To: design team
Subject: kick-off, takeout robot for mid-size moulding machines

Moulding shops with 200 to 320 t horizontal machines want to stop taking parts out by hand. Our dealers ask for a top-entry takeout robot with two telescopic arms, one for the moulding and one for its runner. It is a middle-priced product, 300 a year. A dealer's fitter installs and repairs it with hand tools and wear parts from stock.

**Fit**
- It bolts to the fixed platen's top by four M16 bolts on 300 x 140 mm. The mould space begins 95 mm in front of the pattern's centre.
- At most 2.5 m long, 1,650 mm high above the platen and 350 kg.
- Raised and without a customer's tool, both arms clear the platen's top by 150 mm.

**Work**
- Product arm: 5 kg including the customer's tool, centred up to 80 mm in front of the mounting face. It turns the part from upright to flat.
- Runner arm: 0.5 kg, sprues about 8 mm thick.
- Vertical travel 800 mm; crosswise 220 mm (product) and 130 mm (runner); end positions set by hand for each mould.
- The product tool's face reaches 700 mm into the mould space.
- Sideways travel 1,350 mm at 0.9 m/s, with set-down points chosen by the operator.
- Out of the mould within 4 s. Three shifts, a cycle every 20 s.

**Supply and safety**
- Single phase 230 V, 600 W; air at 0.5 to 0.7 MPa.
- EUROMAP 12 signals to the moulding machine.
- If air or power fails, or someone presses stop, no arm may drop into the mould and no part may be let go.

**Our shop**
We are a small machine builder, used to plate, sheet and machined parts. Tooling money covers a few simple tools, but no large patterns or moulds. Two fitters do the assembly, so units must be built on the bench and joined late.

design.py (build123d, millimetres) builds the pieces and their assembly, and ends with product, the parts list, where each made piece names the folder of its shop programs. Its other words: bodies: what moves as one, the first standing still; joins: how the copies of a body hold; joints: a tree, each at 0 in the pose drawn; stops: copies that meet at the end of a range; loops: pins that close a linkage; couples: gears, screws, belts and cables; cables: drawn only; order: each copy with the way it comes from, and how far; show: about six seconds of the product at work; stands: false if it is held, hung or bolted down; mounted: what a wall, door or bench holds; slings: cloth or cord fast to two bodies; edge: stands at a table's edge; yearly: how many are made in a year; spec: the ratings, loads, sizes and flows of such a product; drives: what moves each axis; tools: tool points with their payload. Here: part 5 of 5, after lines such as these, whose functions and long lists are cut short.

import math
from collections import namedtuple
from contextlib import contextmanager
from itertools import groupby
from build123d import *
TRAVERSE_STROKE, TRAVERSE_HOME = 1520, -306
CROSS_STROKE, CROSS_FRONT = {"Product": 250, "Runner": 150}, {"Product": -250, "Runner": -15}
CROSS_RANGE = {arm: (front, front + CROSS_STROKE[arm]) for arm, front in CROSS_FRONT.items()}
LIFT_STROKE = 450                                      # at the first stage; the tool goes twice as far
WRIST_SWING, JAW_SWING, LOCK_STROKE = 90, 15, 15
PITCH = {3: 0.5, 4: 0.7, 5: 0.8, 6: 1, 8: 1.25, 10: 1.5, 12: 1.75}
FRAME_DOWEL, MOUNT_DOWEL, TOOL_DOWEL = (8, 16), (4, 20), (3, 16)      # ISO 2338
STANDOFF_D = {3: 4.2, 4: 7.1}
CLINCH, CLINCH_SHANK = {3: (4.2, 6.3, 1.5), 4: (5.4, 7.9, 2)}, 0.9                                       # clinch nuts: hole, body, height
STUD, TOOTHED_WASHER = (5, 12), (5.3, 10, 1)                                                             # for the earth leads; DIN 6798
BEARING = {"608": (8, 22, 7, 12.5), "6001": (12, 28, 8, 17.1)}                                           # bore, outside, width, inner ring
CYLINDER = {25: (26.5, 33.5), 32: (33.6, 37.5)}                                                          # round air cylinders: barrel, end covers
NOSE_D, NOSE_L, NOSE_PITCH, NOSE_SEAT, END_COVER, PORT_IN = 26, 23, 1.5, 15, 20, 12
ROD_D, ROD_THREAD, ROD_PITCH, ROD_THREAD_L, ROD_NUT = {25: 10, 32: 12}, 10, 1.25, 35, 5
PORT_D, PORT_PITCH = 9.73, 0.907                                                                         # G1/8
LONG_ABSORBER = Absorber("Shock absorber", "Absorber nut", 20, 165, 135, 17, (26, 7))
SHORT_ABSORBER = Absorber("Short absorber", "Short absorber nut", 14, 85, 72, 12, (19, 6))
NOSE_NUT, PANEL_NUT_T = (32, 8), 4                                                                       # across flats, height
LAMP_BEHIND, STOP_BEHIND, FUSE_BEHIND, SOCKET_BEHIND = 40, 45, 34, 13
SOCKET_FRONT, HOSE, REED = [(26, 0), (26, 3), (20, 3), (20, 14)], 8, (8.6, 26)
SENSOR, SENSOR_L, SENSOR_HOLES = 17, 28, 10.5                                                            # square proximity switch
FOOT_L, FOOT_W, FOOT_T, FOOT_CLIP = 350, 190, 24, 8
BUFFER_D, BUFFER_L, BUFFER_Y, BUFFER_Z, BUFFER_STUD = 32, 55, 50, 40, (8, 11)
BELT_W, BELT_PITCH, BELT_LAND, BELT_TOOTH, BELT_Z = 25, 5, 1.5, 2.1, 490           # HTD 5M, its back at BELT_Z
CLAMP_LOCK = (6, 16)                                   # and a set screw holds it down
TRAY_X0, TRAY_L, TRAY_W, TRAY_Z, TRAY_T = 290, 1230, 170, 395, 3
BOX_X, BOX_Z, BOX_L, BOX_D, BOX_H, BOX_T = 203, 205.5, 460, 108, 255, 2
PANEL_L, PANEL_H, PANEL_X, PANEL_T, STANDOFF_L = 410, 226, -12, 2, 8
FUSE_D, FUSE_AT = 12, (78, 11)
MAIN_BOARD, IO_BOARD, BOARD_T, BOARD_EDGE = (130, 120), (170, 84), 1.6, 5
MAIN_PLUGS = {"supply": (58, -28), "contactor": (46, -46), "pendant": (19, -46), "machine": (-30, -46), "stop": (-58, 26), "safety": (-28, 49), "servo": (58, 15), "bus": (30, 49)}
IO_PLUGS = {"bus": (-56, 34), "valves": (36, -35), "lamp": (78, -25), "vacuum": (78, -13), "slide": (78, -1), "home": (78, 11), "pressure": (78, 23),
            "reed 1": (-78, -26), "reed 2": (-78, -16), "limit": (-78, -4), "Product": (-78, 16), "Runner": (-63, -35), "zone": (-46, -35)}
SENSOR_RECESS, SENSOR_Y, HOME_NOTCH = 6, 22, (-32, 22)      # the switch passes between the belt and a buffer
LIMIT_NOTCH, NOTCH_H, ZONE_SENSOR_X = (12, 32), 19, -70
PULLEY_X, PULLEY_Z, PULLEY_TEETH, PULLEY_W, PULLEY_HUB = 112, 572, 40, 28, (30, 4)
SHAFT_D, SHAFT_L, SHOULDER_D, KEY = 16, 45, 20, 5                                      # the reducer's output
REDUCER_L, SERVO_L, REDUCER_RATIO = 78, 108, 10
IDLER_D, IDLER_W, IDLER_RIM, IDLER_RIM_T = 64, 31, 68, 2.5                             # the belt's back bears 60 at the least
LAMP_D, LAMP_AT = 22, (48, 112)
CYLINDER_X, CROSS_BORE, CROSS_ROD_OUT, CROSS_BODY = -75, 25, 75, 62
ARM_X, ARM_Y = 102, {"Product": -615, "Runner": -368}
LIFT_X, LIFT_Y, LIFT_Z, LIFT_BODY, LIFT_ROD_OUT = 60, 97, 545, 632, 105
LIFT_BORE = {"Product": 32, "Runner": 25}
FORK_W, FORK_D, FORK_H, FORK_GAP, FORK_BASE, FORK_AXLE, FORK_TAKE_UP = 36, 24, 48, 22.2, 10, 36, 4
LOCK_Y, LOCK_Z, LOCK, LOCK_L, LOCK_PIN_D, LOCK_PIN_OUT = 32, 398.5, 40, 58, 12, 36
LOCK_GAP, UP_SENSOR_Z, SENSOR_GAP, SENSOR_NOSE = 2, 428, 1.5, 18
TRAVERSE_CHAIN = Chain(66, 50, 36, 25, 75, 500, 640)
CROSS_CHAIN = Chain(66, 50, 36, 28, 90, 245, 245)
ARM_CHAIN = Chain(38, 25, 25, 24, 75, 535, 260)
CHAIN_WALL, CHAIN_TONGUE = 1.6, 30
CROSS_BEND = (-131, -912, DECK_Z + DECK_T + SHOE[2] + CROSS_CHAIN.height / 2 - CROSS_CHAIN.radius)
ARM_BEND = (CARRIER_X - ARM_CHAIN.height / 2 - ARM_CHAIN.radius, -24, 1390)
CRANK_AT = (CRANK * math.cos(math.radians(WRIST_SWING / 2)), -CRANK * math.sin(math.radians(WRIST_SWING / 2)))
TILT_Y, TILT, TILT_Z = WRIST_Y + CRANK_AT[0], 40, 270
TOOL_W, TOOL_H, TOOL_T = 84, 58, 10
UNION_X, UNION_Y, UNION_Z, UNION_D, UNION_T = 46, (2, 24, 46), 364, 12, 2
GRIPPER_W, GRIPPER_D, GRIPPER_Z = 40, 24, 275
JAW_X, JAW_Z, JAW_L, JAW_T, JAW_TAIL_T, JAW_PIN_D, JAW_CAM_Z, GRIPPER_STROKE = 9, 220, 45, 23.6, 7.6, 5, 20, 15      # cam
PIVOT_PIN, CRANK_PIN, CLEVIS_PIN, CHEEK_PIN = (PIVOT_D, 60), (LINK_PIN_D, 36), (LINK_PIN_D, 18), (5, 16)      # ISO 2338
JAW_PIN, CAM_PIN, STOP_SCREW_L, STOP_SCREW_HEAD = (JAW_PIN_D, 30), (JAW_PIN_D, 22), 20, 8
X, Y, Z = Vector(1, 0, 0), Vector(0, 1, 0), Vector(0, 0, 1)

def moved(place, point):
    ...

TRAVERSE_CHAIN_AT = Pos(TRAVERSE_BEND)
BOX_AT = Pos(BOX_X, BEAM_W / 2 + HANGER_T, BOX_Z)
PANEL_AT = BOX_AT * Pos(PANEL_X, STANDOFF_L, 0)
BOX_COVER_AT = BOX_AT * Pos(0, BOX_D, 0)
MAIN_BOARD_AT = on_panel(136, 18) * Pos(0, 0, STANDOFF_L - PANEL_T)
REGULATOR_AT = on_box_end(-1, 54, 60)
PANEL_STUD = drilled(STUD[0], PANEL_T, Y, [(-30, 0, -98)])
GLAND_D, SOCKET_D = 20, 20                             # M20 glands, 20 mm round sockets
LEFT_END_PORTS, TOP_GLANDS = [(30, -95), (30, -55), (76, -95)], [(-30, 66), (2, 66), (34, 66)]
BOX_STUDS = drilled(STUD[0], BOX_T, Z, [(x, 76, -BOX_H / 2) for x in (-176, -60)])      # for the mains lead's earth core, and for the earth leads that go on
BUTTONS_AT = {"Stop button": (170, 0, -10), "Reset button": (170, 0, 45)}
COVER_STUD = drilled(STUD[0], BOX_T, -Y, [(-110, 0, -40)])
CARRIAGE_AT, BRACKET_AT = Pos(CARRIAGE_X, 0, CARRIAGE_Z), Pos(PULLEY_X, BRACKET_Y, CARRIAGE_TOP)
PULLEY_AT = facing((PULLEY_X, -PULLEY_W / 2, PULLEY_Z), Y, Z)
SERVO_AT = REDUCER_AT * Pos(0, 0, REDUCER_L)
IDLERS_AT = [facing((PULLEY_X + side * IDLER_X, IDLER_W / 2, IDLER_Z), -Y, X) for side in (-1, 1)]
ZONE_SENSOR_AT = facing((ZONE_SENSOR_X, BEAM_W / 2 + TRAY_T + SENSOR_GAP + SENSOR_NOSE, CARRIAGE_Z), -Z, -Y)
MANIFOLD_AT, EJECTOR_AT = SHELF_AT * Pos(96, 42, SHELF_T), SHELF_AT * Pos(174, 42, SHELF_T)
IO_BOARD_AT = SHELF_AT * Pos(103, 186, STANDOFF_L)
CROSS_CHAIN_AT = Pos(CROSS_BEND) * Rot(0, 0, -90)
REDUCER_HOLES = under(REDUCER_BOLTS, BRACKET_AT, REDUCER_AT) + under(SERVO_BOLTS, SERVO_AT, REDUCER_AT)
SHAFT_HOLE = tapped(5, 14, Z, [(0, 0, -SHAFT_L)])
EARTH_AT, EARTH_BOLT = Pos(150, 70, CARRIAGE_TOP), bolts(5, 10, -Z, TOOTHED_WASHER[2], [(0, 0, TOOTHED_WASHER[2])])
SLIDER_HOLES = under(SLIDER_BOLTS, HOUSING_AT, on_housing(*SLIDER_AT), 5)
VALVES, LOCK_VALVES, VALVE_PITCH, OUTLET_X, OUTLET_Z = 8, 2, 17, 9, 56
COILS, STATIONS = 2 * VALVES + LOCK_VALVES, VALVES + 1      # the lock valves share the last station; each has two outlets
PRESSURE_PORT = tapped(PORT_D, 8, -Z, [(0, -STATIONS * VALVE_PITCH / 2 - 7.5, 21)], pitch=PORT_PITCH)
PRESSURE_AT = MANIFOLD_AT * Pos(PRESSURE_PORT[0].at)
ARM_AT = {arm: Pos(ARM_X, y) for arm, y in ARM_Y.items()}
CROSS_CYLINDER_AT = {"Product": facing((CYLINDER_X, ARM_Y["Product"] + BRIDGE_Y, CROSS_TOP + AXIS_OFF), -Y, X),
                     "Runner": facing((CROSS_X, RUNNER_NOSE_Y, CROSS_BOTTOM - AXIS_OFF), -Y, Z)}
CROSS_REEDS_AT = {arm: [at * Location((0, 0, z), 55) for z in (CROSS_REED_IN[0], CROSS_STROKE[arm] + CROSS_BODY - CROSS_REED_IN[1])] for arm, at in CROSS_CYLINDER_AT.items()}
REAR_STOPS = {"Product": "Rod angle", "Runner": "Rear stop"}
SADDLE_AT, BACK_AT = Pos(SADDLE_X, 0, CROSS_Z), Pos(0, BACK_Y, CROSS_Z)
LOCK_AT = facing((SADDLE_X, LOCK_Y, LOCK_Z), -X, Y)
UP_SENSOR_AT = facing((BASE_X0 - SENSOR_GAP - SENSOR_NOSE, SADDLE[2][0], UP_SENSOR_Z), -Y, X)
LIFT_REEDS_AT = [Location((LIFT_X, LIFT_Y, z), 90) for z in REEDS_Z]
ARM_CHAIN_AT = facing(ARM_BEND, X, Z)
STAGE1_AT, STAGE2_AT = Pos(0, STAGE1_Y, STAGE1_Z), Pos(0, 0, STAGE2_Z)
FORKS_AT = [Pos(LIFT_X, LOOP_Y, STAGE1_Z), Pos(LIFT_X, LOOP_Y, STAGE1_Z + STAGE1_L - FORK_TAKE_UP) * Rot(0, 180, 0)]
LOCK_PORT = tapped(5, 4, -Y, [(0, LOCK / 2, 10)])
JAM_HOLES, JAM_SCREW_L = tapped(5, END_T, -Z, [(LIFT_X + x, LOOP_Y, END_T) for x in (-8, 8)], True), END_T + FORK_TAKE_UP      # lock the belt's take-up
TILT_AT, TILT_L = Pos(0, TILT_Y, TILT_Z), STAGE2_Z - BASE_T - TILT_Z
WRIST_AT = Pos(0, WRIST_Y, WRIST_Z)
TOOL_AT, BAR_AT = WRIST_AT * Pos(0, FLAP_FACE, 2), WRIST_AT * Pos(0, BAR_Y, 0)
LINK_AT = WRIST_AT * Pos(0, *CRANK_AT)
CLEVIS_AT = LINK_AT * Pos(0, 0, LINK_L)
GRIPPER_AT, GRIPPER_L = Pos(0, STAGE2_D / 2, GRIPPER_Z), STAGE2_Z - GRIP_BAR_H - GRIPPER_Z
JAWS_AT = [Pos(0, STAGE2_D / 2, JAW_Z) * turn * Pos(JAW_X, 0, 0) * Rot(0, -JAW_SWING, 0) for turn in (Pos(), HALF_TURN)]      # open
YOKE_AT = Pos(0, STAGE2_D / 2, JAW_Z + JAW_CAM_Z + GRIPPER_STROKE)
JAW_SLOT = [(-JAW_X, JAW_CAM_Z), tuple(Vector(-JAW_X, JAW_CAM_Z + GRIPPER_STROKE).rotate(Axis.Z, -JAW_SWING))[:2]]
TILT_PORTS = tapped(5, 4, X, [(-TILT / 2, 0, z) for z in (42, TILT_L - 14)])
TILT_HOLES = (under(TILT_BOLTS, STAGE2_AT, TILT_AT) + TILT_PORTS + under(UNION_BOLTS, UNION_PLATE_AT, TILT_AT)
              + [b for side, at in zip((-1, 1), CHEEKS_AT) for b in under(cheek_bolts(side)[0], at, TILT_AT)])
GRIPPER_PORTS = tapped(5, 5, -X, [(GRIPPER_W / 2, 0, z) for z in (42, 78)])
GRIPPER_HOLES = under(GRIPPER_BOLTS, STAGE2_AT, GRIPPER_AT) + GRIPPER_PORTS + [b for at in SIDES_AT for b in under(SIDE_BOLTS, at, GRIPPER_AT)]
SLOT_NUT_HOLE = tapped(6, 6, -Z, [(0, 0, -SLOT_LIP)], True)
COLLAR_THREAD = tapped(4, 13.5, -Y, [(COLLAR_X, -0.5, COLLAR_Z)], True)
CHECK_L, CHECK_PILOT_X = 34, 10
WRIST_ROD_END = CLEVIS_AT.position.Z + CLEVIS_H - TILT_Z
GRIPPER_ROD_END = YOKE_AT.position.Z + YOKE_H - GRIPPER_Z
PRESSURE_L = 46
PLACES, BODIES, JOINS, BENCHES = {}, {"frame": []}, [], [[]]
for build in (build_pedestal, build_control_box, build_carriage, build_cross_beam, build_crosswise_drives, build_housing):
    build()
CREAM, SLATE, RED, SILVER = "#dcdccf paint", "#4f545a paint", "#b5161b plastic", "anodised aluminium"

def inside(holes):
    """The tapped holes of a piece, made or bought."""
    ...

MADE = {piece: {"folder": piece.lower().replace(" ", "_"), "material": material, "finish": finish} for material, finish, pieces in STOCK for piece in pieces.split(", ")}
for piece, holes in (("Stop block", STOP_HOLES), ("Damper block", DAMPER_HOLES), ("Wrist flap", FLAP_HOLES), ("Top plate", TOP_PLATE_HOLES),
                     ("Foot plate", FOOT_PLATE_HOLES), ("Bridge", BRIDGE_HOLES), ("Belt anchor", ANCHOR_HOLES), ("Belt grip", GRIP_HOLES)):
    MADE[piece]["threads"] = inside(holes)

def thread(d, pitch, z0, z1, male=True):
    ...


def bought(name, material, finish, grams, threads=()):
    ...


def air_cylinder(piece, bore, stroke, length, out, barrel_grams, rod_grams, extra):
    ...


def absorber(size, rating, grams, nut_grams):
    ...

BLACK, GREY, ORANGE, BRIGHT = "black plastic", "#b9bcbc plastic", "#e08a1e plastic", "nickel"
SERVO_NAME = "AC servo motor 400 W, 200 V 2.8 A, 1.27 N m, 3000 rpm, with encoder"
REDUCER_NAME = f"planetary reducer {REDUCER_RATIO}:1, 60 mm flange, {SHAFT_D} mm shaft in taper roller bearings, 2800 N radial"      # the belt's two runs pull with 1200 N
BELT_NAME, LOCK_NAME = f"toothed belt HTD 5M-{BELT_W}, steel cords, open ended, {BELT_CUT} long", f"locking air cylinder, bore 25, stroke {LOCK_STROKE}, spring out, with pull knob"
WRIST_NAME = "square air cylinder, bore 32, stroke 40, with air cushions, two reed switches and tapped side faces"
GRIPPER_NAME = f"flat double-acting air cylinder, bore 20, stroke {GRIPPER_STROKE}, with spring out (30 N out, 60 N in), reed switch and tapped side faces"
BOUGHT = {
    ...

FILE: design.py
    **{piece: bought(f"cable chain {high} x {chain.inside} inside, {chain.width} wide, R{chain.radius}, with end brackets", "PA6", BLACK, grams)
       for piece, chain, high, grams in (("Traverse chain", TRAVERSE_CHAIN, 25, 1050), ("Cross chain", CROSS_CHAIN, 25, 600), ("Arm chain", ARM_CHAIN, 18, 400))},
    "Buffer": bought(f"cellular polyurethane buffer {BUFFER_D} x {BUFFER_L}, 40 J, with M{BUFFER_STUD[0]} stud", "rubber", "#d8d8d0 rubber", 45, thread(BUFFER_STUD[0], PITCH[BUFFER_STUD[0]], 0, -BUFFER_STUD[1])),
    "Servo stator": bought(SERVO_NAME, "steel", "black paint", 950),
    "Servo rotor": bought(SERVO_NAME, "steel", "steel", 350),
    "Reducer case": bought(REDUCER_NAME, "aluminium", SILVER, 600, inside(REDUCER_HOLES)),
    "Reducer output": bought(REDUCER_NAME, "steel", "steel", 330, inside(SHAFT_HOLE)),
    "Reducer sun": bought(REDUCER_NAME, "steel", "steel", 160, inside(COLLAR_THREAD)),
    "Key": bought(f"parallel key DIN 6885 A {KEY}x{KEY}x20", "steel", "steel", 4),
    **{f"Bearing {size} {ring}": {"bought": f"BEARING {size}"} for size in BEARING for ring in ("inner", "outer")},
    **air_cylinder("Product cross", CROSS_BORE, CROSS_STROKE["Product"], CROSS_BODY + CROSS_STROKE["Product"], CROSS_ROD_OUT, 290, 260, "rubber bumpers"),
    **air_cylinder("Runner cross", CROSS_BORE, CROSS_STROKE["Runner"], CROSS_BODY + CROSS_STROKE["Runner"], CROSS_ROD_OUT, 240, 200, "rubber bumpers"),
    **air_cylinder("Product lift", LIFT_BORE["Product"], LIFT_STROKE, LIFT_BODY, LIFT_ROD_OUT, 570, 680, "stop tube"),
    **air_cylinder("Runner lift", LIFT_BORE["Runner"], LIFT_STROKE, LIFT_BODY, LIFT_ROD_OUT, 450, 490, "stop tube"),
    "Lock cylinder": bought(LOCK_NAME, "aluminium", SILVER, 180, inside(LOCK_PORT)),
    "Lock pin": bought(LOCK_NAME, "steel", "steel", 150),
    "Wrist cylinder": bought(WRIST_NAME, "aluminium", SILVER, 440, inside(TILT_HOLES)),
    "Wrist rod": bought(WRIST_NAME, "steel", "chrome", 110, thread(6, PITCH[6], WRIST_ROD_END, WRIST_ROD_END - 7.5)),
    "Gripper cylinder": bought(GRIPPER_NAME, "aluminium", SILVER, 250, inside(GRIPPER_HOLES)),
    "Gripper rod": bought(GRIPPER_NAME, "steel", "chrome", 45, thread(4, PITCH[4], GRIPPER_ROD_END, GRIPPER_ROD_END - 7)),
    **absorber(LONG_ABSORBER, "stroke 30, 50 J", 280, 15),
    **absorber(SHORT_ABSORBER, "stroke 15, 20 J", 75, 7),
    "Throttle": bought("exhaust throttle elbow G1/8, push-in, with lock nut", "PBT", BLACK, 16, thread(PORT_D, PORT_PITCH, 0, -0.6 * PORT_D)),
    "Check throttle": bought("exhaust throttle elbow G1/8 with pilot-operated check valve and hand vent, push-in", "PBT", BLACK, 40, thread(PORT_D, PORT_PITCH, 0, -0.6 * PORT_D)),
    "Small elbow": bought("push-in elbow M5 for 4 mm hose", "PBT", BLACK, 5, thread(5, PITCH[5], 0, -3)),
    "Small throttle": bought("exhaust throttle elbow M5 for 4 mm hose, with lock nut", "PBT", BLACK, 7, thread(5, PITCH[5], 0, -3)),
    "Bulkhead union": bought("push-in bulkhead union M12 x 1 for 6 mm hose", "brass", BRIGHT, 20, thread(UNION_D, 1, 0, -18)),
    **{f"Cable tie {bore}": {**bought("cable tie 4 x 150", "PA6", BLACK, 1), "flexible": True} for bore in CYLINDER},
    "Reed switch": bought("cylinder reed switch 24 V 0.1 A", "PA6", BLACK, 3),
    "Junction box": bought("sensor junction box, 8 ports, 24 V 2 A", "PBT", GREY, 45),
    "Tool coupling": bought("self-sealing push-in stem coupling for 6 mm hose", "PBT", "#3b7fc4 plastic", 5),
    "Tool check valve": bought("double pilot-operated check valve with hand vents, 6 mm push-in, stems 22 mm apart", "aluminium", SILVER, 50),
    "Valve manifold": bought(f"manifold with solenoid valves: five 5/3 closed centre, three bistable 5/2, two 3/2 NC; {COILS} coils 24 V 2.5 W", "aluminium", SILVER, 1750, inside(PRESSURE_PORT)),
    "Pressure switch": bought("pressure switch G1/8, closed above 0.45 MPa, 24 V 1 A", "brass", BRIGHT, 35, thread(PORT_D, PORT_PITCH, 0, -0.6 * PORT_D)),
    "Vacuum ejector": bought("vacuum ejector with check valve, filter and silencer", "PBT", BLACK, 110),
    "Air regulator": bought("filter-regulator G1/4, 1 MPa, with lockable shut-off and exhaust valve, gauge and bracket", "aluminium", GREY, 560),
    "Servo drive": bought("AC servo drive 400 W, 230 V, 8.5 A peak, with dynamic brake", "aluminium", GREY, 1100),
    "Power supply": bought("enclosed power supply 230 V to 24 V 4.5 A", "aluminium", SILVER, 380),
    "Contactor": bought("contactor 9 A, coil 24 V, with NC mirror contact", "PA6", GREY, 300),
    "Safety relay": bought("two-channel safety relay 24 V, monitored reset, contacts 6 A", "PA6", "#e8c81e plastic", 180),
    "Line filter": bought("line filter 250 V 10 A", "steel", "zinc steel", 150),
    "Mains switch": bought("two-pole rocker switch 250 V 16 A", "PA6", BLACK, 15),
    "Fuse holder": bought("panel fuse holder with fuse 5 x 20, T 6.3 A", "PA6", BLACK, 8, thread(FUSE_D, 1, 0, -12)),
    "Mains inlet": bought("round panel plug, 3 poles, 250 V 10 A", "zinc", BRIGHT, 30, thread(SOCKET_D, 1.5, 0, -12)),
    "Pendant socket": bought("round panel socket, 10 poles, 24 V", "zinc", BRIGHT, 30, thread(SOCKET_D, 1.5, 0, -12)),
    "Machine socket": bought("round panel socket, 16 poles, 24 V", "zinc", BRIGHT, 30, thread(SOCKET_D, 1.5, 0, -12)),
    "Stop button": bought("emergency stop button 22 mm, 3 NC, 24 V 3 A", "PA6", "red plastic", 55, thread(LAMP_D, 1, 0, -12)),
    "Reset button": bought("push button 22 mm, 1 NO, 24 V 3 A", "PA6", "blue plastic", 25, thread(LAMP_D, 1, 0, -12)),
    "Alarm lamp": bought("flashing buzzer lamp 22 mm, 24 V 0.5 W", "PC", ORANGE, 25, thread(LAMP_D, 1, 0, -12)),
    "Vacuum switch": bought("digital vacuum switch 24 V, 30 mm panel type", "ABS", GREY, 40),
    "Slide switch": bought("slide switch 24 V 1 A", "PA6", BLACK, 15, inside(SLIDER_HOLES)),
    **{piece: bought(f"inductive proximity switch 17 mm square, 24 V 0.2 A, PNP {kind}, range 4 mm on all metals", "PBT", ORANGE, 18) for piece, kind in (("Proximity switch", "NO"), ("Limit switch", "NC"))},
    "Hose grommet": bought("edge protection grommet for 2 mm sheet, 170 x 64", "rubber", "black rubber", 8),
    "Shelf grommet": bought("edge protection grommet for 3 mm sheet, 75 x 36", "rubber", "black rubber", 4),
    "Cable gland": bought("cable gland M20 x 1.5", "PA6", BLACK, 9, thread(GLAND_D, 1.5, 0, -10)),
    **{f"Panel nut M{d}": bought(f"lock nut M{d} x {pitch}", "brass", BRIGHT, grams, thread(d, pitch, 0, PANEL_NUT_T, False)) for d, pitch, grams in ((12, 1, 3), (20, 1.5, 6), (22, 1, 8))},
    "Nose nut": bought("cylinder nose nut M26 x 1.5", "steel", "zinc steel", 22, thread(NOSE_D, NOSE_PITCH, 0, NOSE_NUT[1], False)),
    "Stop screw": bought(f"stopper bolt M6 x {STOP_SCREW_L} with urethane pad", "steel", "zinc steel", 8, thread(6, PITCH[6], STOP_SCREW_HEAD, STOP_SCREW_HEAD + STOP_SCREW_L)),
    "Slot nut": bought("slot nut M6 for 8 mm T-slot", "steel", "zinc steel", 9, inside(SLOT_NUT_HOLE)),
    "Rod nut": {"bought": "ISO4035 M10x1.25"}, "Nut M6": {"bought": "ISO4035 M6"}, "Earth nut": {"bought": "ISO4032 M5"}, "Washer M8": bought("heavy washer DIN 7349 8.4", "steel", "zinc steel", 9), "E-clip": {"bought": "DIN6799 6"},
    "Earth stud": {"bought": "STUD M{}x{}".format(*STUD)}, "Toothed washer": bought("toothed lock washer DIN 6798 A 5.3", "steel", "zinc steel", 0.5),
    **{f"Clinch nut M{m}": {"bought": f"CLINCH M{m}"} for m in CLINCH},
    **{f"Standoff M{m}": {"bought": f"STANDOFF M{m}x{STANDOFF_L}"} for m in STANDOFF_D},
    **{piece: {"bought": "ISO2338 {}x{}".format(*size)} for piece, size in (("Pivot pin", PIVOT_PIN), ("Crank pin", CRANK_PIN), ("Clevis pin", CLEVIS_PIN),
                                                                          ("Cheek dowel", CHEEK_PIN), ("Jaw pin", JAW_PIN), ("Cam pin", CAM_PIN))},
    **{"Dowel {}x{}".format(*size): {"bought": "ISO2338 {}x{}".format(*size)} for size in (TOOL_DOWEL, MOUNT_DOWEL, FRAME_DOWEL)},
    **{piece: {"bought": "ISO4026 M{}x{}".format(*size), "finish": "blackened steel"} for piece, size in (("Clamp screw", CLAMP_LOCK), ("Jam screw", (5, JAM_SCREW_L)))},
    **{piece: {"bought": f"{standard} {piece[len(head):]}", "finish": finish}
       for head, standard, finish in (("Screw ", "ISO4762", "blackened steel"), ("Button screw ", "ISO7380", "zinc steel")) for piece in PLACES if piece.startswith(head + "M")},
}


def joint(name, kind, on, moves, at, axis, span=None, **words):
    return {"name": name, "type": kind, "on": on, "moves": moves, "at": tuple(at.position), "axis": tuple(axis), **({"range": span} if span else {}), **words}


def copy_on(body, piece, which=0):
    return [name for name in BODIES[body] if name.rsplit("-", 1)[0] == piece][which]


def push(bore, bar, rod_d=None):
    """The force of a cylinder on its rod side."""
    return round(bar / 10 * math.pi / 4 * (bore ** 2 - (rod_d or ROD_D[bore]) ** 2))


PRODUCT_ARM, RUNNER_ARM = ARM_AT["Product"], ARM_AT["Runner"]
JOINTS = [joint("traverse", "slide", "frame", "carriage", CARRIAGE_AT, X, (TRAVERSE_HOME, TRAVERSE_HOME + TRAVERSE_STROKE)),
          joint("left idler", "hinge", "carriage", "left idler", IDLERS_AT[0], Y), joint("right idler", "hinge", "carriage", "right idler", IDLERS_AT[1], Y),
          joint("drive pulley", "hinge", "carriage", "drive pulley", PULLEY_AT, Y), joint("rotor", "hinge", "carriage", "rotor", SERVO_AT, Y)]
# Belt and loop are one open length that stands still. The idlers roll along its back, and the drive pulley meshes with its teeth and turns against them, 200 mm a turn.
PULLEY_TRAVEL = PULLEY_TEETH * BELT_PITCH
COUPLES = [*[{"follows": idler, "drive": "traverse", "ratio": round(360 / (math.pi * IDLER_D), 3), "between": [copy_on(idler, "Idler"), "Traverse belt-1"], "friction": True}
             for idler in ("left idler", "right idler")],
           {"follows": "drive pulley", "drive": "traverse", "ratio": -360 / PULLEY_TRAVEL, "between": ["Drive pulley-1", "Belt loop-1"], "friction": True},
           {"follows": "rotor", "drive": "drive pulley", "ratio": REDUCER_RATIO, "between": ["Reducer sun-1", "Reducer output-1"], "unit": True}]
LOCK_SPRING, GRIP_SPRING = 40, 60
BELT_PULL = 1.27 * REDUCER_RATIO * 0.95 / (PULLEY_TRAVEL / 2000 / math.pi)
DRIVES = [{"joint": "traverse", "by": ["Servo stator-1", "Servo rotor-1"], "rated": round(BELT_PULL), "peak": round(3 * BELT_PULL), "speed": 1000}]
SLINGS, STOPS = [["Traverse chain-1", "frame", "carriage"], ["Cross chain-1", "carriage", "product saddle"]], []
for arm, A in ARM_AT.items():
    name = arm.lower()
    saddle, first, second, lower, upper = (f"{name} {part}" for part in ("saddle", "first stage", "second stage", "lower pulley", "upper pulley"))
    belt, wheel = copy_on(first, "Doubling belt"), copy_on(lower, "Arm pulley")
    JOINTS += [joint(f"{name} cross", "slide", "carriage", saddle, A * SADDLE_AT, Y, CROSS_RANGE[arm]),
               joint(f"{name} lock", "slide", saddle, f"{name} lock pin", A * LOCK_AT, -X, (0, LOCK_STROKE)),
               joint(f"{name} lift", "slide", saddle, first, A * STAGE1_AT, -Z, (0, LIFT_STROKE), after={f"{name} lock": LOCK_STROKE}),
               joint(f"{name} telescope", "slide", first, second, A * STAGE2_AT, -Z),
               *[joint(body, "hinge", first, body, A * at * Pos(0, 0, FORK_AXLE), X) for body, at in zip((lower, upper), FORKS_AT)]]
    COUPLES += [{"follows": lower, "drive": f"{name} lift", "between": [wheel, copy_on(saddle, "Belt clamp")], "belt": belt},
                {"follows": upper, "drive": lower, "between": [copy_on(upper, "Arm pulley"), wheel], "belt": belt},
                {"follows": f"{name} telescope", "drive": lower, "between": [copy_on(second, "Belt clamp"), wheel], "belt": belt}]
    DRIVES += [{"joint": f"{name} {axis}", "by": [f"{arm} {axis} barrel-1", f"{arm} {axis} rod-1"], "rated": push(bore, 6), "peak": push(bore, 7), "speed": speed}
               for axis, bore, speed in (("cross", CROSS_BORE, 400), ("lift", LIFT_BORE[arm], 600))]
    DRIVES += [{"joint": f"{name} lock", "by": [copy_on(saddle, "Lock cylinder"), copy_on(f"{name} lock pin", "Lock pin")],
                "rated": push(25, 6, LOCK_PIN_D) - LOCK_SPRING, "peak": push(25, 7, LOCK_PIN_D) - LOCK_SPRING, "speed": 150}]
    SLINGS += [[copy_on(saddle, "Arm chain"), saddle, second]]
    on_beam = int(arm == "Product")      # the runner arm's stops go on first
    STOPS += [{"joint": f"{name} lift", "at": 0, "between": [copy_on(first, "Short absorber"), copy_on(saddle, "Lift stop")]},
              {"joint": f"{name} lift", "at": LIFT_STROKE, "between": [copy_on(first, "Lift stop"), copy_on(saddle, "Shock absorber")]},
              {"joint": f"{name} cross", "at": CROSS_RANGE[arm][0], "between": [copy_on(saddle, "Bridge"), copy_on("carriage", "Shock absorber", on_beam)]},
              {"joint": f"{name} cross", "at": CROSS_RANGE[arm][1], "between": [copy_on(saddle, "Short absorber"), f"{REAR_STOPS[arm]}-1"]}]
JOINTS += [joint("wrist", "hinge", "product second stage", "flap", PRODUCT_ARM * WRIST_AT, X, (0, WRIST_SWING)),
           joint("wrist link", "hinge", "flap", "wrist link", PRODUCT_ARM * LINK_AT, X),
           joint("wrist rod", "slide", "product second stage", "wrist rod", PRODUCT_ARM * TILT_AT, Z),
           joint("gripper", "slide", "runner second stage", "gripper rod", RUNNER_ARM * GRIPPER_AT, -Z, (0, GRIPPER_STROKE)),
           joint("right jaw", "hinge", "runner second stage", "right jaw", RUNNER_ARM * JAWS_AT[0], -Y),
           joint("left jaw", "hinge", "runner second stage", "left jaw", RUNNER_ARM * JAWS_AT[1], Y)]
JAW_CAM = (Vector(JAW_SLOT[1]) - Vector(JAW_SLOT[0])).rotate(Axis.Z, JAW_SWING).normalized()
LOOPS = [{"between": ["wrist link", "wrist rod"], "at": tuple((PRODUCT_ARM * CLEVIS_AT).position), "axis": tuple(X)},
         *[{"between": [jaw, "gripper rod"], "type": "slot", "at": tuple((RUNNER_ARM * YOKE_AT).position), "axis": tuple(Y), "along": (side * JAW_CAM.X, 0, JAW_CAM.Y)}
           for jaw, side in (("right jaw", 1), ("left jaw", -1))]]
DRIVES += [{"joint": "wrist", "by": ["Wrist cylinder-1", "Wrist rod-1"], "rated": round(push(32, 6) * CRANK_AT[0] / 1000, 1), "peak": round(push(32, 7) * CRANK_AT[0] / 1000, 1), "speed": 180},
           {"joint": "gripper", "by": ["Gripper cylinder-1", "Gripper rod-1"], "rated": push(20, 6, 8) - GRIP_SPRING, "peak": push(20, 7, 8) - GRIP_SPRING, "speed": 100}]
STOPS += [{"joint": "wrist", "at": WRIST_SWING, "between": ["Stop screw-1", "Wrist stop-1"]}]


def route(d, finish, *legs):
    """A cable or hose through corners, which are rounded. A leg is (body, place, corners in that place); a fourth number is a corner's own radius."""
    corners = [(body, moved(at, c[:3]), c[3] if len(c) > 3 else 3.5 * d) for body, at, cs in legs for c in map(tuple, cs)]
    ways = [b[1] - a[1] for a, b in zip(corners, corners[1:])]
    stations = [(*corners[0][:2], ways[0])]
    for k, (body, p, radius) in enumerate(corners[1:-1]):
        before, after = ways[k:k + 2]
        reach = min(radius * math.tan(math.radians(before.get_angle(after)) / 2), before.length * (0.49 if k else 0.9), after.length * (0.49 if k < len(ways) - 2 else 0.9))
        stations += [(body, p - before.normalized() * reach, before), (body, p + after.normalized() * reach, after)] if reach > 0.5 else [(body, p, after)]
    stations += [(*corners[-1][:2], ways[-1])]
    return {"d": d, "finish": finish, "through": [[body, [round(v, 1) for v in p], [round(v, 3) for v in way.normalized()]] for body, p, way in stations]}


def through_chain(chain, at, bodies, across, outward=0):
    """The legs of a line in a chain; bodies: those of its fixed end, its bend and its moving end."""
    r = chain.radius + outward
    return [(bodies[0], at, [(-chain.fixed - 2 * CHAIN_TONGUE, across, -r)]), (bodies[1], at, [(r, across, -r, r), (r, across, r, r)]), (bodies[2], at, [(-chain.moving, across, r)])]


WIRE, BLUE, AMBER, TEAL, EARTH = "black rubber", "#2f7fc8 plastic", "#e0762a plastic", "#2a9a96 plastic", "#7fae2e plastic"
WORLD = Pos()


def main_plug(name, depth):
    """From a plug of the main board straight out to a depth in the box."""
    x, y, z = moved(BOX_AT.inverse() * MAIN_BOARD_AT, (*MAIN_PLUGS[name], BOARD_T))
    return [(x, y, z), (x, depth, z)]


def io_plug(name, height):
    """From a plug of the input and output board straight up to a height."""
    x, y, z = moved(IO_BOARD_AT, (*IO_PLUGS[name], BOARD_T))
    return [(x, y, z), (x, y, height)]


def on_stud(b, at):
    """From an earth stud's tip straight on."""
    return [moved(BOX_AT.inverse() * at, b.at + b.way * reach) for reach in (STUD[1], STUD[1] + 14)]


def in_box(d, finish, *corners):
    return route(d, finish, ("frame", BOX_AT, corners))


def in_housing(d, finish, *corners):
    return route(d, finish, ("carriage", WORLD, corners))


def to_carriage(d, gland, lane, source, target, finish=WIRE):
    """From the control box through a gland and the traverse chain."""
    x, y = TOP_GLANDS[gland]
    return route(d, finish, ("frame", BOX_AT, [*source, (x, y, TRAY_Z + TRAVERSE_CHAIN.height / 2 - BOX_Z)]),
                 *through_chain(TRAVERSE_CHAIN, TRAVERSE_CHAIN_AT, ("frame", "carriage", "carriage"), lane), ("carriage", WORLD, target))


def from_valve(valve, port, lane, outer=False):
    """From a valve's outlet over the edge of the shelf and out of the housing; outer: from the second outlet of a lock's valve."""
    x, y, z = moved(MANIFOLD_AT, ((2 * port - 1) * (3 if outer else 1) * OUTLET_X, VALVE_PITCH * (valve - STATIONS // 2), OUTLET_Z))
    layer = 2 * port - 0.5 if outer else port
    return ("carriage", WORLD, [(x, y, z), (x, y, 770 + 12 * layer), (-4 - 4 * layer, y, 770 + 12 * layer), (-80 - 12 * layer, y, 680 + 4 * layer),
                                (-80 - 12 * layer, y, 590 + 12 * layer), (CROSS_BEND[0] - 14 + lane / 2, y, 590 + 12 * layer)])


def from_board(plug, z):
    """From the input and output board, under the shelf and out of the housing."""
    start, (x, y, top) = io_plug(plug, 725)
    return ("carriage", WORLD, [start, (x, y, top), (-48, y, top), (-48, y, z), (-90, 110, z), (-135, 110, z)])


def to_saddle(arm, lane, layer):
    """The product arm is fed through its chain, the runner arm by a free loop."""
    if arm == "Product":
        return through_chain(CROSS_CHAIN, CROSS_CHAIN_AT, ("carriage", "product saddle", "product saddle"), lane, 10 * layer - 5)
    x = CROSS_BEND[0] + lane
    return [("carriage", WORLD, [(x, -90, 620 + 10 * layer, 60)]), ("runner saddle", RUNNER_ARM, [(x - ARM_X, 125, 775 + 10 * layer, 60)])]


def down_arm(arm, lane, layer):
    """From the deck through the arm's chain, down inside the second stage and out of its slot."""
    A, name, x, y = ARM_AT[arm], arm.lower(), 0.9 * lane, 9 + 8 * layer
    saddle, first, second = (f"{name} {part}" for part in ("saddle", "first stage", "second stage"))
    rise, z = ARM_BEND[0] - ARM_CHAIN.radius + 4 - 8 * layer, 776 + 8 * layer
    return [(saddle, A, [(-200, 28 - lane, z), (rise, 28 - lane, z), (rise, ARM_BEND[1] - lane, z)]),
            *through_chain(ARM_CHAIN, A * ARM_CHAIN_AT, (saddle, first, second), lane, 8 * layer - 4)[1:],
            (second, A, [(x, ARM_BEND[1] / 2, 1098), (x, y, 1050), (x, y, 495), (x, -24, 440)])]


# Supply rails
#   230 V, 3 A: inlet, fuse, rocker switch, line filter; from there to the 24 V supply and, through the contactor, to the servo drive.
#   Earth: the inlet's core ends on a stud of its own in the box; leads go on from a second stud to the gear panel, the cover and, through the traverse chain, the carriage.
#   Servo drive, 2.8 A (8.5 peak): motor cable and encoder cable through the traverse chain. The motor has no holding brake; the drive shorts its windings when it loses its
#     supply. The limit switch has a core of its own to the drive's overrun input, and the buffers lie behind its dogs.
#   24 V, 4.5 A: main board, pendant socket, and a fused reference for the machine's potential-free contacts (the signals of EUROMAP 12).
#   24 V safe rail, 2 A: the contactor's coil and all valve coils, through the safety relay. Its two channels run through the stop button and the pendant's stop, its supply through
#     the machine's stop and guard contacts; it closes again only by the reset button, with the contactor open. Both robot stops also break the machine's stop circuit.
#   24 V, safe rail and RS-485: bus cable through the traverse chain to the input and output board, which switches eighteen coils (0.1 A each) and the lamp, and reads the home,
#     limit, zone, pressure, vacuum and slide switches, the runner cylinder's reed switches and, by one cable each, the two junction boxes (reed and proximity switches of an arm).
#     "Mould area free" passes no controller: both arm-up switches, or the zone switch, feed a relay on the main board by a core of their own, and the mould-close relay with it.
#   Air, 0.5 to 0.7 MPa: shut-off valve, regulator, 10 mm hose, manifold; 8 mm to the lifts, 6 mm to the crosswise cylinders and the tool, 4 mm to wrist, gripper and locks.
#     Valves 0 to 2 (product arm: cross, lift, wrist), 5 and 6 (runner arm) spring to a closed centre, so a stop halts those axes where they are. Valves 3 (tool), 4 (ejector) and
#     7 (sprue gripper) are bistable, so it drops nothing. Without air, a spring shuts the sprue jaws, and check valves shut in the tool's air. A 3/2 valve for each arm draws its lock and opens the check valve on its lift's rod side; both coils are fed through
#     the pressure switch. At a stop, or under 0.45 MPa (an arm sinks under 0.36), they vent: a raised arm is locked, and one that is lower hangs on the air that is shut in.
CABLES = [
    in_box(2.5, WIRE, (-217, 30, -92), (-203, 30, -92), (-203, 94, -100), (180, 94, -112), (180, 94, -40), (186, 78, -20), (186, 78, 11), (196, 78, 11)),
    in_box(2.5, WIRE, (206, 73, 11), (206, 58, 11), (194, 58, 18), (194, 40, 18), (205, 40, 18)),
    in_box(2.5, BLUE, (-217, 26, -97), (-200, 26, -97), (-200, 90, -108), (176, 90, -116), (194, 30, -60), (194, 30, 18), (205, 30, 18)),
    in_box(2.5, EARTH, (-217, 34, -97), (-195, 34, -97), (-195, 76, -97), *on_stud(BOX_STUDS[0], BOX_AT)[::-1]),
    in_box(2.5, EARTH, *on_stud(BOX_STUDS[1], BOX_AT), *on_stud(PANEL_STUD[0], PANEL_AT)[::-1]),
    in_box(2.5, EARTH, *on_stud(BOX_STUDS[1], BOX_AT), (-150, 86, -90), (-170, 86, -40), *on_stud(COVER_STUD[0], BOX_COVER_AT)[::-1]),
    in_box(5, WIRE, (205, 35, 2), (184, 35, 2), (184, 70, -40), (150, 70, -72), (150, 50, -72)),
    in_box(5, WIRE, (106, 50, -80), (106, 77, -80), (44, 77, -80)),
    in_box(5, WIRE, (106, 50, -64), (106, 80, -64), (30, 80, -28), (30, 58, -28)),
    in_box(5, WIRE, (-8, 77, -78), (-48, 77, -78), (-48, 90, -30), (-48, 77, 34), (-71, 77, 34)),
    in_box(4, WIRE, *main_plug("supply", 88), (10, 88, -28), (10, 58, -28)),
    in_box(4, WIRE, *main_plug("contactor", 98), (39, 98, -64), (39, 82, -64)),
    *[in_box(4, WIRE, *main_plug("stop", 36), (x, 50, z), (x, BOX_D - STOP_BEHIND, z)) for x, _, z in BUTTONS_AT.values()],
    *[in_box(4, WIRE, *main_plug("safety", depth), (x, depth, 94), (x, 76, 94)) for x, depth in ((150, 90), (74, 98))],
    in_box(5, WIRE, *main_plug("servo", 100), (-106, 100, 45), (-106, 82, 45)),
    in_box(5, WIRE, *main_plug("pendant", 97), (-60, 97, 8), (-198, 97, -55), (-198, 30, -55), (-217, 30, -55)),
    in_box(5, WIRE, *main_plug("machine", 98), (136, 98, -100), (-60, 98, -100), (-190, 76, -100), (-217, 76, -95)),
    to_carriage(7, 0, 7, [(-71, 77, -28), (-30, 66, -28)], [(168, 204, 563), (168, 174, 652), (112, 174, 652), (112, 174, 616)]),
    to_carriage(6, 1, -7, [(-72, 77, -62), (-30, 72, -48), (2, 66, -10)], [(176, 190, 563), (176, 207, 640), (112, 207, 640), (112, 207, 614)]),
    to_carriage(7, 2, -19, [*main_plug("bus", 66), (34, 66, 70)], [(160, 178, 563), (160, 208, 672), (-39, 208, 672), (-39, 208, 740), *io_plug("bus", 740)[::-1]]),
    to_carriage(2.5, 0, 0, [*on_stud(BOX_STUDS[1], BOX_AT), (-36, 76, -60), (-30, 66, 0)], [(150, 197, 563), moved(EARTH_AT, (0, 0, 52)), moved(EARTH_AT, (0, 0, 6))], EARTH),
    route(10, BLUE, ("frame", REGULATOR_AT, [(-38, 0, 32)]), ("frame", WORLD, [(-59, 216, 265.5), (-59, 216, 413)]),
          *through_chain(TRAVERSE_CHAIN, TRAVERSE_CHAIN_AT, ("frame", "carriage", "carriage"), 19),
          ("carriage", WORLD, [(165, 216, 563), (165, 224, 660), (-36, 190, 660), (-36, 190, 758), (-36, 122, 758), (-36, 122, 697), (36.5, 122, 697)])),
    in_housing(6, WIRE, *io_plug("valves", 724), (105.5, 117.8, 724)),
    in_housing(4, WIRE, *io_plug("lamp", 735), (182, 120, 720), (182, 60, 609), (170, -24, 609), (192, -24, 609)),
    in_housing(4, WIRE, *io_plug("vacuum", 735), (188, 130, 715), (188, 42, 612), (204, 42, 612)),
    in_housing(3, WIRE, *io_plug("slide", 735), (196, 150, 705), (196, 113, 604), (212, 113, 604)),
    in_housing(3, WIRE, *io_plug("home", 735), (222, 85, 690), (222, 85, 560), (226, -SENSOR_Y, 560), (226, -SENSOR_Y, 514)),
    in_housing(3, WIRE, *io_plug("limit", 732), (-28, 176, 732), (-28, 176, 556), (-103, 130, 556), (-103, SENSOR_Y, 556), (-103, SENSOR_Y, 514)),
    in_housing(3, WIRE, *io_plug("zone", 735), (-28, 151, 735), (-28, 151, 545), (ZONE_SENSOR_X, 140, 520), (ZONE_SENSOR_X, 140, 483.5), moved(ZONE_SENSOR_AT, (SENSOR_NOSE - SENSOR_L, 0, SENSOR / 2))),
    in_housing(3, WIRE, *io_plug("pressure", 748), (122, 190, 748), (122, -20, 748), (110, -42, 770), *[moved(PRESSURE_AT, (0, 0, PRESSURE_L + up)) for up in (17, 0)]),
    in_housing(6, BLUE, (71.5, 42, 742), (71.5, 42, 768), (140.5, 64, 768), (140.5, 64, 742)),
    in_housing(4, BLUE, (140.5, 42, 742), (140.5, 42, 756), (176, 30, 735), (176, 30, 620), (204, 34, 620)),
]

for lock_valve, (arm, valves) in enumerate((("Product", (0, 1, 2)), ("Runner", (5, 6, 7)))):
    A, name, bore = ARM_AT[arm], arm.lower(), LIFT_BORE[arm]
    saddle, second, cross_at = f"{name} saddle", f"{name} second stage", CROSS_CYLINDER_AT[arm]
    tied, port_y = LIFT_Y + (CYLINDER[bore][0] + REED[0]) / 2, LIFT_Y + CYLINDER[bore][1] / 2 + 9
    for port, (z, corners) in enumerate(((778, [(LIFT_X, tied, 690), (LIFT_X, port_y, 630), (LIFT_X, port_y, LIFT_Z + PORT_IN + CHECK_L)]),
                                         (800, [(LIFT_X, tied, 1095), (LIFT_X, port_y, 1125), (LIFT_X, port_y, LIFT_Z + LIFT_BODY - PORT_IN - 21)]))):
        feed = [(-253, 126, 769 + 10 * port), (-90, 126, 769 + 10 * port)] if arm == "Product" else [(-235, 60, 775 + 10 * port), (-150, 60, 785 + 10 * port), (-90, 126, z)]
        CABLES += [route(HOSE, BLUE, from_valve(valves[1], port, -20), *to_saddle(arm, -20, port), (saddle, A, [*feed, (0, 126, z), (LIFT_X, tied, z), *corners]))]
    tail, spigot = CROSS_STROKE[arm] + CROSS_BODY - PORT_IN - 21, CYLINDER[CROSS_BORE][1] / 2 + 9
    if arm == "Product":
        CABLES += [route(6, WIRE, from_valve(valves[0], 0, 21), *to_saddle(arm, 21, 0), (saddle, cross_at, [(-32, spigot + 30, 100), (0, spigot + 34, 72), (0, spigot, 56), (0, spigot, PORT_IN + 21)])),
                   route(6, WIRE, from_valve(valves[0], 1, 21), *to_saddle(arm, 21, 1), (saddle, cross_at, [(-32, spigot + 40, 70), (7, spigot + 34, 40), (8, 20, 58), (6.5, 16, 130), (6.5, 16, 240), (0, spigot, 262), (0, spigot, tail)]))]
    else:
        CABLES += [route(6, WIRE, from_valve(valves[0], port, 40), ("carriage", WORLD, [(-125, -65, 520)]), ("carriage", cross_at, corners))
                   for port, corners in enumerate(([(0, 75, 85), (0, spigot, 85), (0, spigot, PORT_IN + 21)], [(-12, 60, 120), (0, spigot, 135), (0, spigot, tail)]))]
        CABLES += [route(3, WIRE, from_board(f"reed {k + 1}", 582), ("carriage", WORLD, [(-135, -60, 500)]), ("carriage", at, [(0, 45, -45), (0, 17.5, -30), (0, 17.5, 2 - REED[1] / 2)]))
                   for k, at in enumerate(CROSS_REEDS_AT[arm])]
    CABLES += [route(5, WIRE, from_board(arm, 612), *to_saddle(arm, 8, 1), (saddle, A, [(-205, 60, 775), (-175, 60, 756), (-149, 60, 756)])),
               route(4, BLUE, from_valve(VALVES, lock_valve, 8), *to_saddle(arm, 8, 0), (saddle, A, [(-225, 112, 762), (-55, 137, 762), (-55, 137, 475), (-82, 90, LOCK_Z - 29), (-82, LOCK_Y + 15, LOCK_Z - 29)])),
               route(4, BLUE, from_valve(VALVES, lock_valve, 13.5, True), *to_saddle(arm, 13.5, 0),
                     (saddle, A, [(-219, 106, 768), (-70, 134, 768), *[(LIFT_X + CHECK_PILOT_X, *p) for p in ((134, 768), (port_y, 720), (port_y, LIFT_Z + PORT_IN + CHECK_L))]])),
               route(3, WIRE, (saddle, A, [(-121, 20, 756), (-85, 20, 756), (-85, -14, 756), (-65, -12, 700), (-65, -12, UP_SENSOR_Z + 60)]),
                     (saddle, A * UP_SENSOR_AT, [(-28, 22, SENSOR), (-28, 0, SENSOR / 2), (SENSOR_NOSE - SENSOR_L, 0, SENSOR / 2)])),
               *[route(3, WIRE, (saddle, A, [(-121, 56 + 10 * k, 756), (-75, 56 + 10 * k, 756), (-70, 114, 756), (28, 114, 756)]), (saddle, A * at, [(0, tied - LIFT_Y, z), (0, tied - LIFT_Y, 2 + end * REED[1] / 2)]))
                 for k, (at, z, end) in enumerate(zip(LIFT_REEDS_AT, (-60, 60), (-1, 1)))],
               route(4, WIRE, (saddle, A, [(-149, 30, 756), (-175, 30, 756)]), *down_arm(arm, 8, 1),
                     (second, A, [(-22, -14, 390), (-22, 0, 359), (-22, 5, 359)] if arm == "Product" else [(0, -16, 385), (0, -10, 365), (0, 3, 360)]))]
    for port in (0, 1):
        if arm == "Product":
            x, (_, y, z) = -TILT / 2 - 9, moved(TILT_AT, TILT_PORTS[port].at)
        else:
            x, (_, y, z) = GRIPPER_W / 2 + 9, moved(GRIPPER_AT, GRIPPER_PORTS[port].at)
        CABLES += [route(4, (WIRE, TEAL)[port], from_valve(valves[2], port, 2), *to_saddle(arm, 2, port), *down_arm(arm, 3 if port else 8, port),
                         (second, A, [(x * (1.5 - 0.4 * port), -26, z + 45 - 20 * port), (x, -24, z), (x, y - 15, z)]))]
CABLES += [route(6, finish, source, *to_saddle("Product", lane - 2.5, layer), *down_arm("Product", lane, layer),
                 ("product second stage", PRODUCT_ARM, [(UNION_X + 4 * k, -18, 418), (UNION_X, y, 418), (UNION_X, y, UNION_Z + 15)]))
           for k, (y, finish, lane, layer, source) in enumerate(zip(UNION_Y, (BLUE, TEAL, AMBER), (-3, -3, -9), (0, 1, 0), (
               ("carriage", WORLD, [(140.5, 20, 742), (140.5, 20, 768), (110, 33, 786), *from_valve(4, 1, -5)[2][2:]]), from_valve(3, 1, -5), from_valve(3, 0, -12))))]
CABLES += [route(3, WIRE, ("product saddle", PRODUCT_ARM, [(-149, 40 + 8 * k, 756), (-186, 40 + 8 * k, 756), (-186, 40 + 8 * k, 730)]), ("product saddle", at, [(0, 17.5, 2 - REED[1] / 2 - 8), (0, 17.5, 2 - REED[1] / 2)]))
           for k, at in enumerate(CROSS_REEDS_AT["Product"])]

# Screws in tapped holes, and the set screws, go in with medium threadlocker
product = {
    "name": "Top-entry takeout robot with two telescopic arms",
    "yearly": 300,
    "pieces": {**MADE, **BOUGHT},
    "bodies": BODIES, "joins": JOINS, "joints": JOINTS, "couples": COUPLES, "loops": LOOPS, "stops": STOPS, "drives": DRIVES, "slings": SLINGS, "cables": CABLES,
    "tools": [{"on": "Tool plate-1", "at": tuple(moved(PRODUCT_ARM * TOOL_AT, (0, -TOOL_T, 0))), "payload_kg": 5},
              {"on": "Jaw-2", "at": tuple(moved(RUNNER_ARM * JAWS_AT[0], (-JAW_X, 0, -30))), "payload_kg": 0.5}],
    "order": BENCHES[0],
    "show": [{"move": {"product lock": LOCK_STROKE, "runner lock": LOCK_STROKE}, "seconds": 0.2},
             {"move": {"product lift": LIFT_STROKE, "runner lift": LIFT_STROKE}, "seconds": 0.8},
             {"move": {"product cross": CROSS_RANGE["Product"][0], "runner cross": CROSS_RANGE["Runner"][1]}, "seconds": 0.7},
             {"move": {"gripper": GRIPPER_STROKE}, "seconds": 0.2},
             {"move": {"product cross": 0, "runner cross": 0}, "seconds": 0.7},
             {"move": {"product lift": 0, "runner lift": 0}, "seconds": 0.8},
             {"move": {"traverse": 900, "wrist": WRIST_SWING, "runner lock": 0}, "seconds": 1.1},
             {"move": {"product lift": LIFT_STROKE, "gripper": 0}, "seconds": 0.8},
             {"move": {"product lift": 0}, "seconds": 0.8},
             {"move": {"traverse": 0, "wrist": 0, "product lock": 0}, "seconds": 1.1}],
    "stands": False, "mounted": ["Foot-1"], "edge": (0, -1, FOOT_W / 2),      # bolted on the fixed platen, past whose edge the arms go down
    "spec": {"size": (2230, None, None), "grams": 300000, "volts": 230, "watts": 600},
}
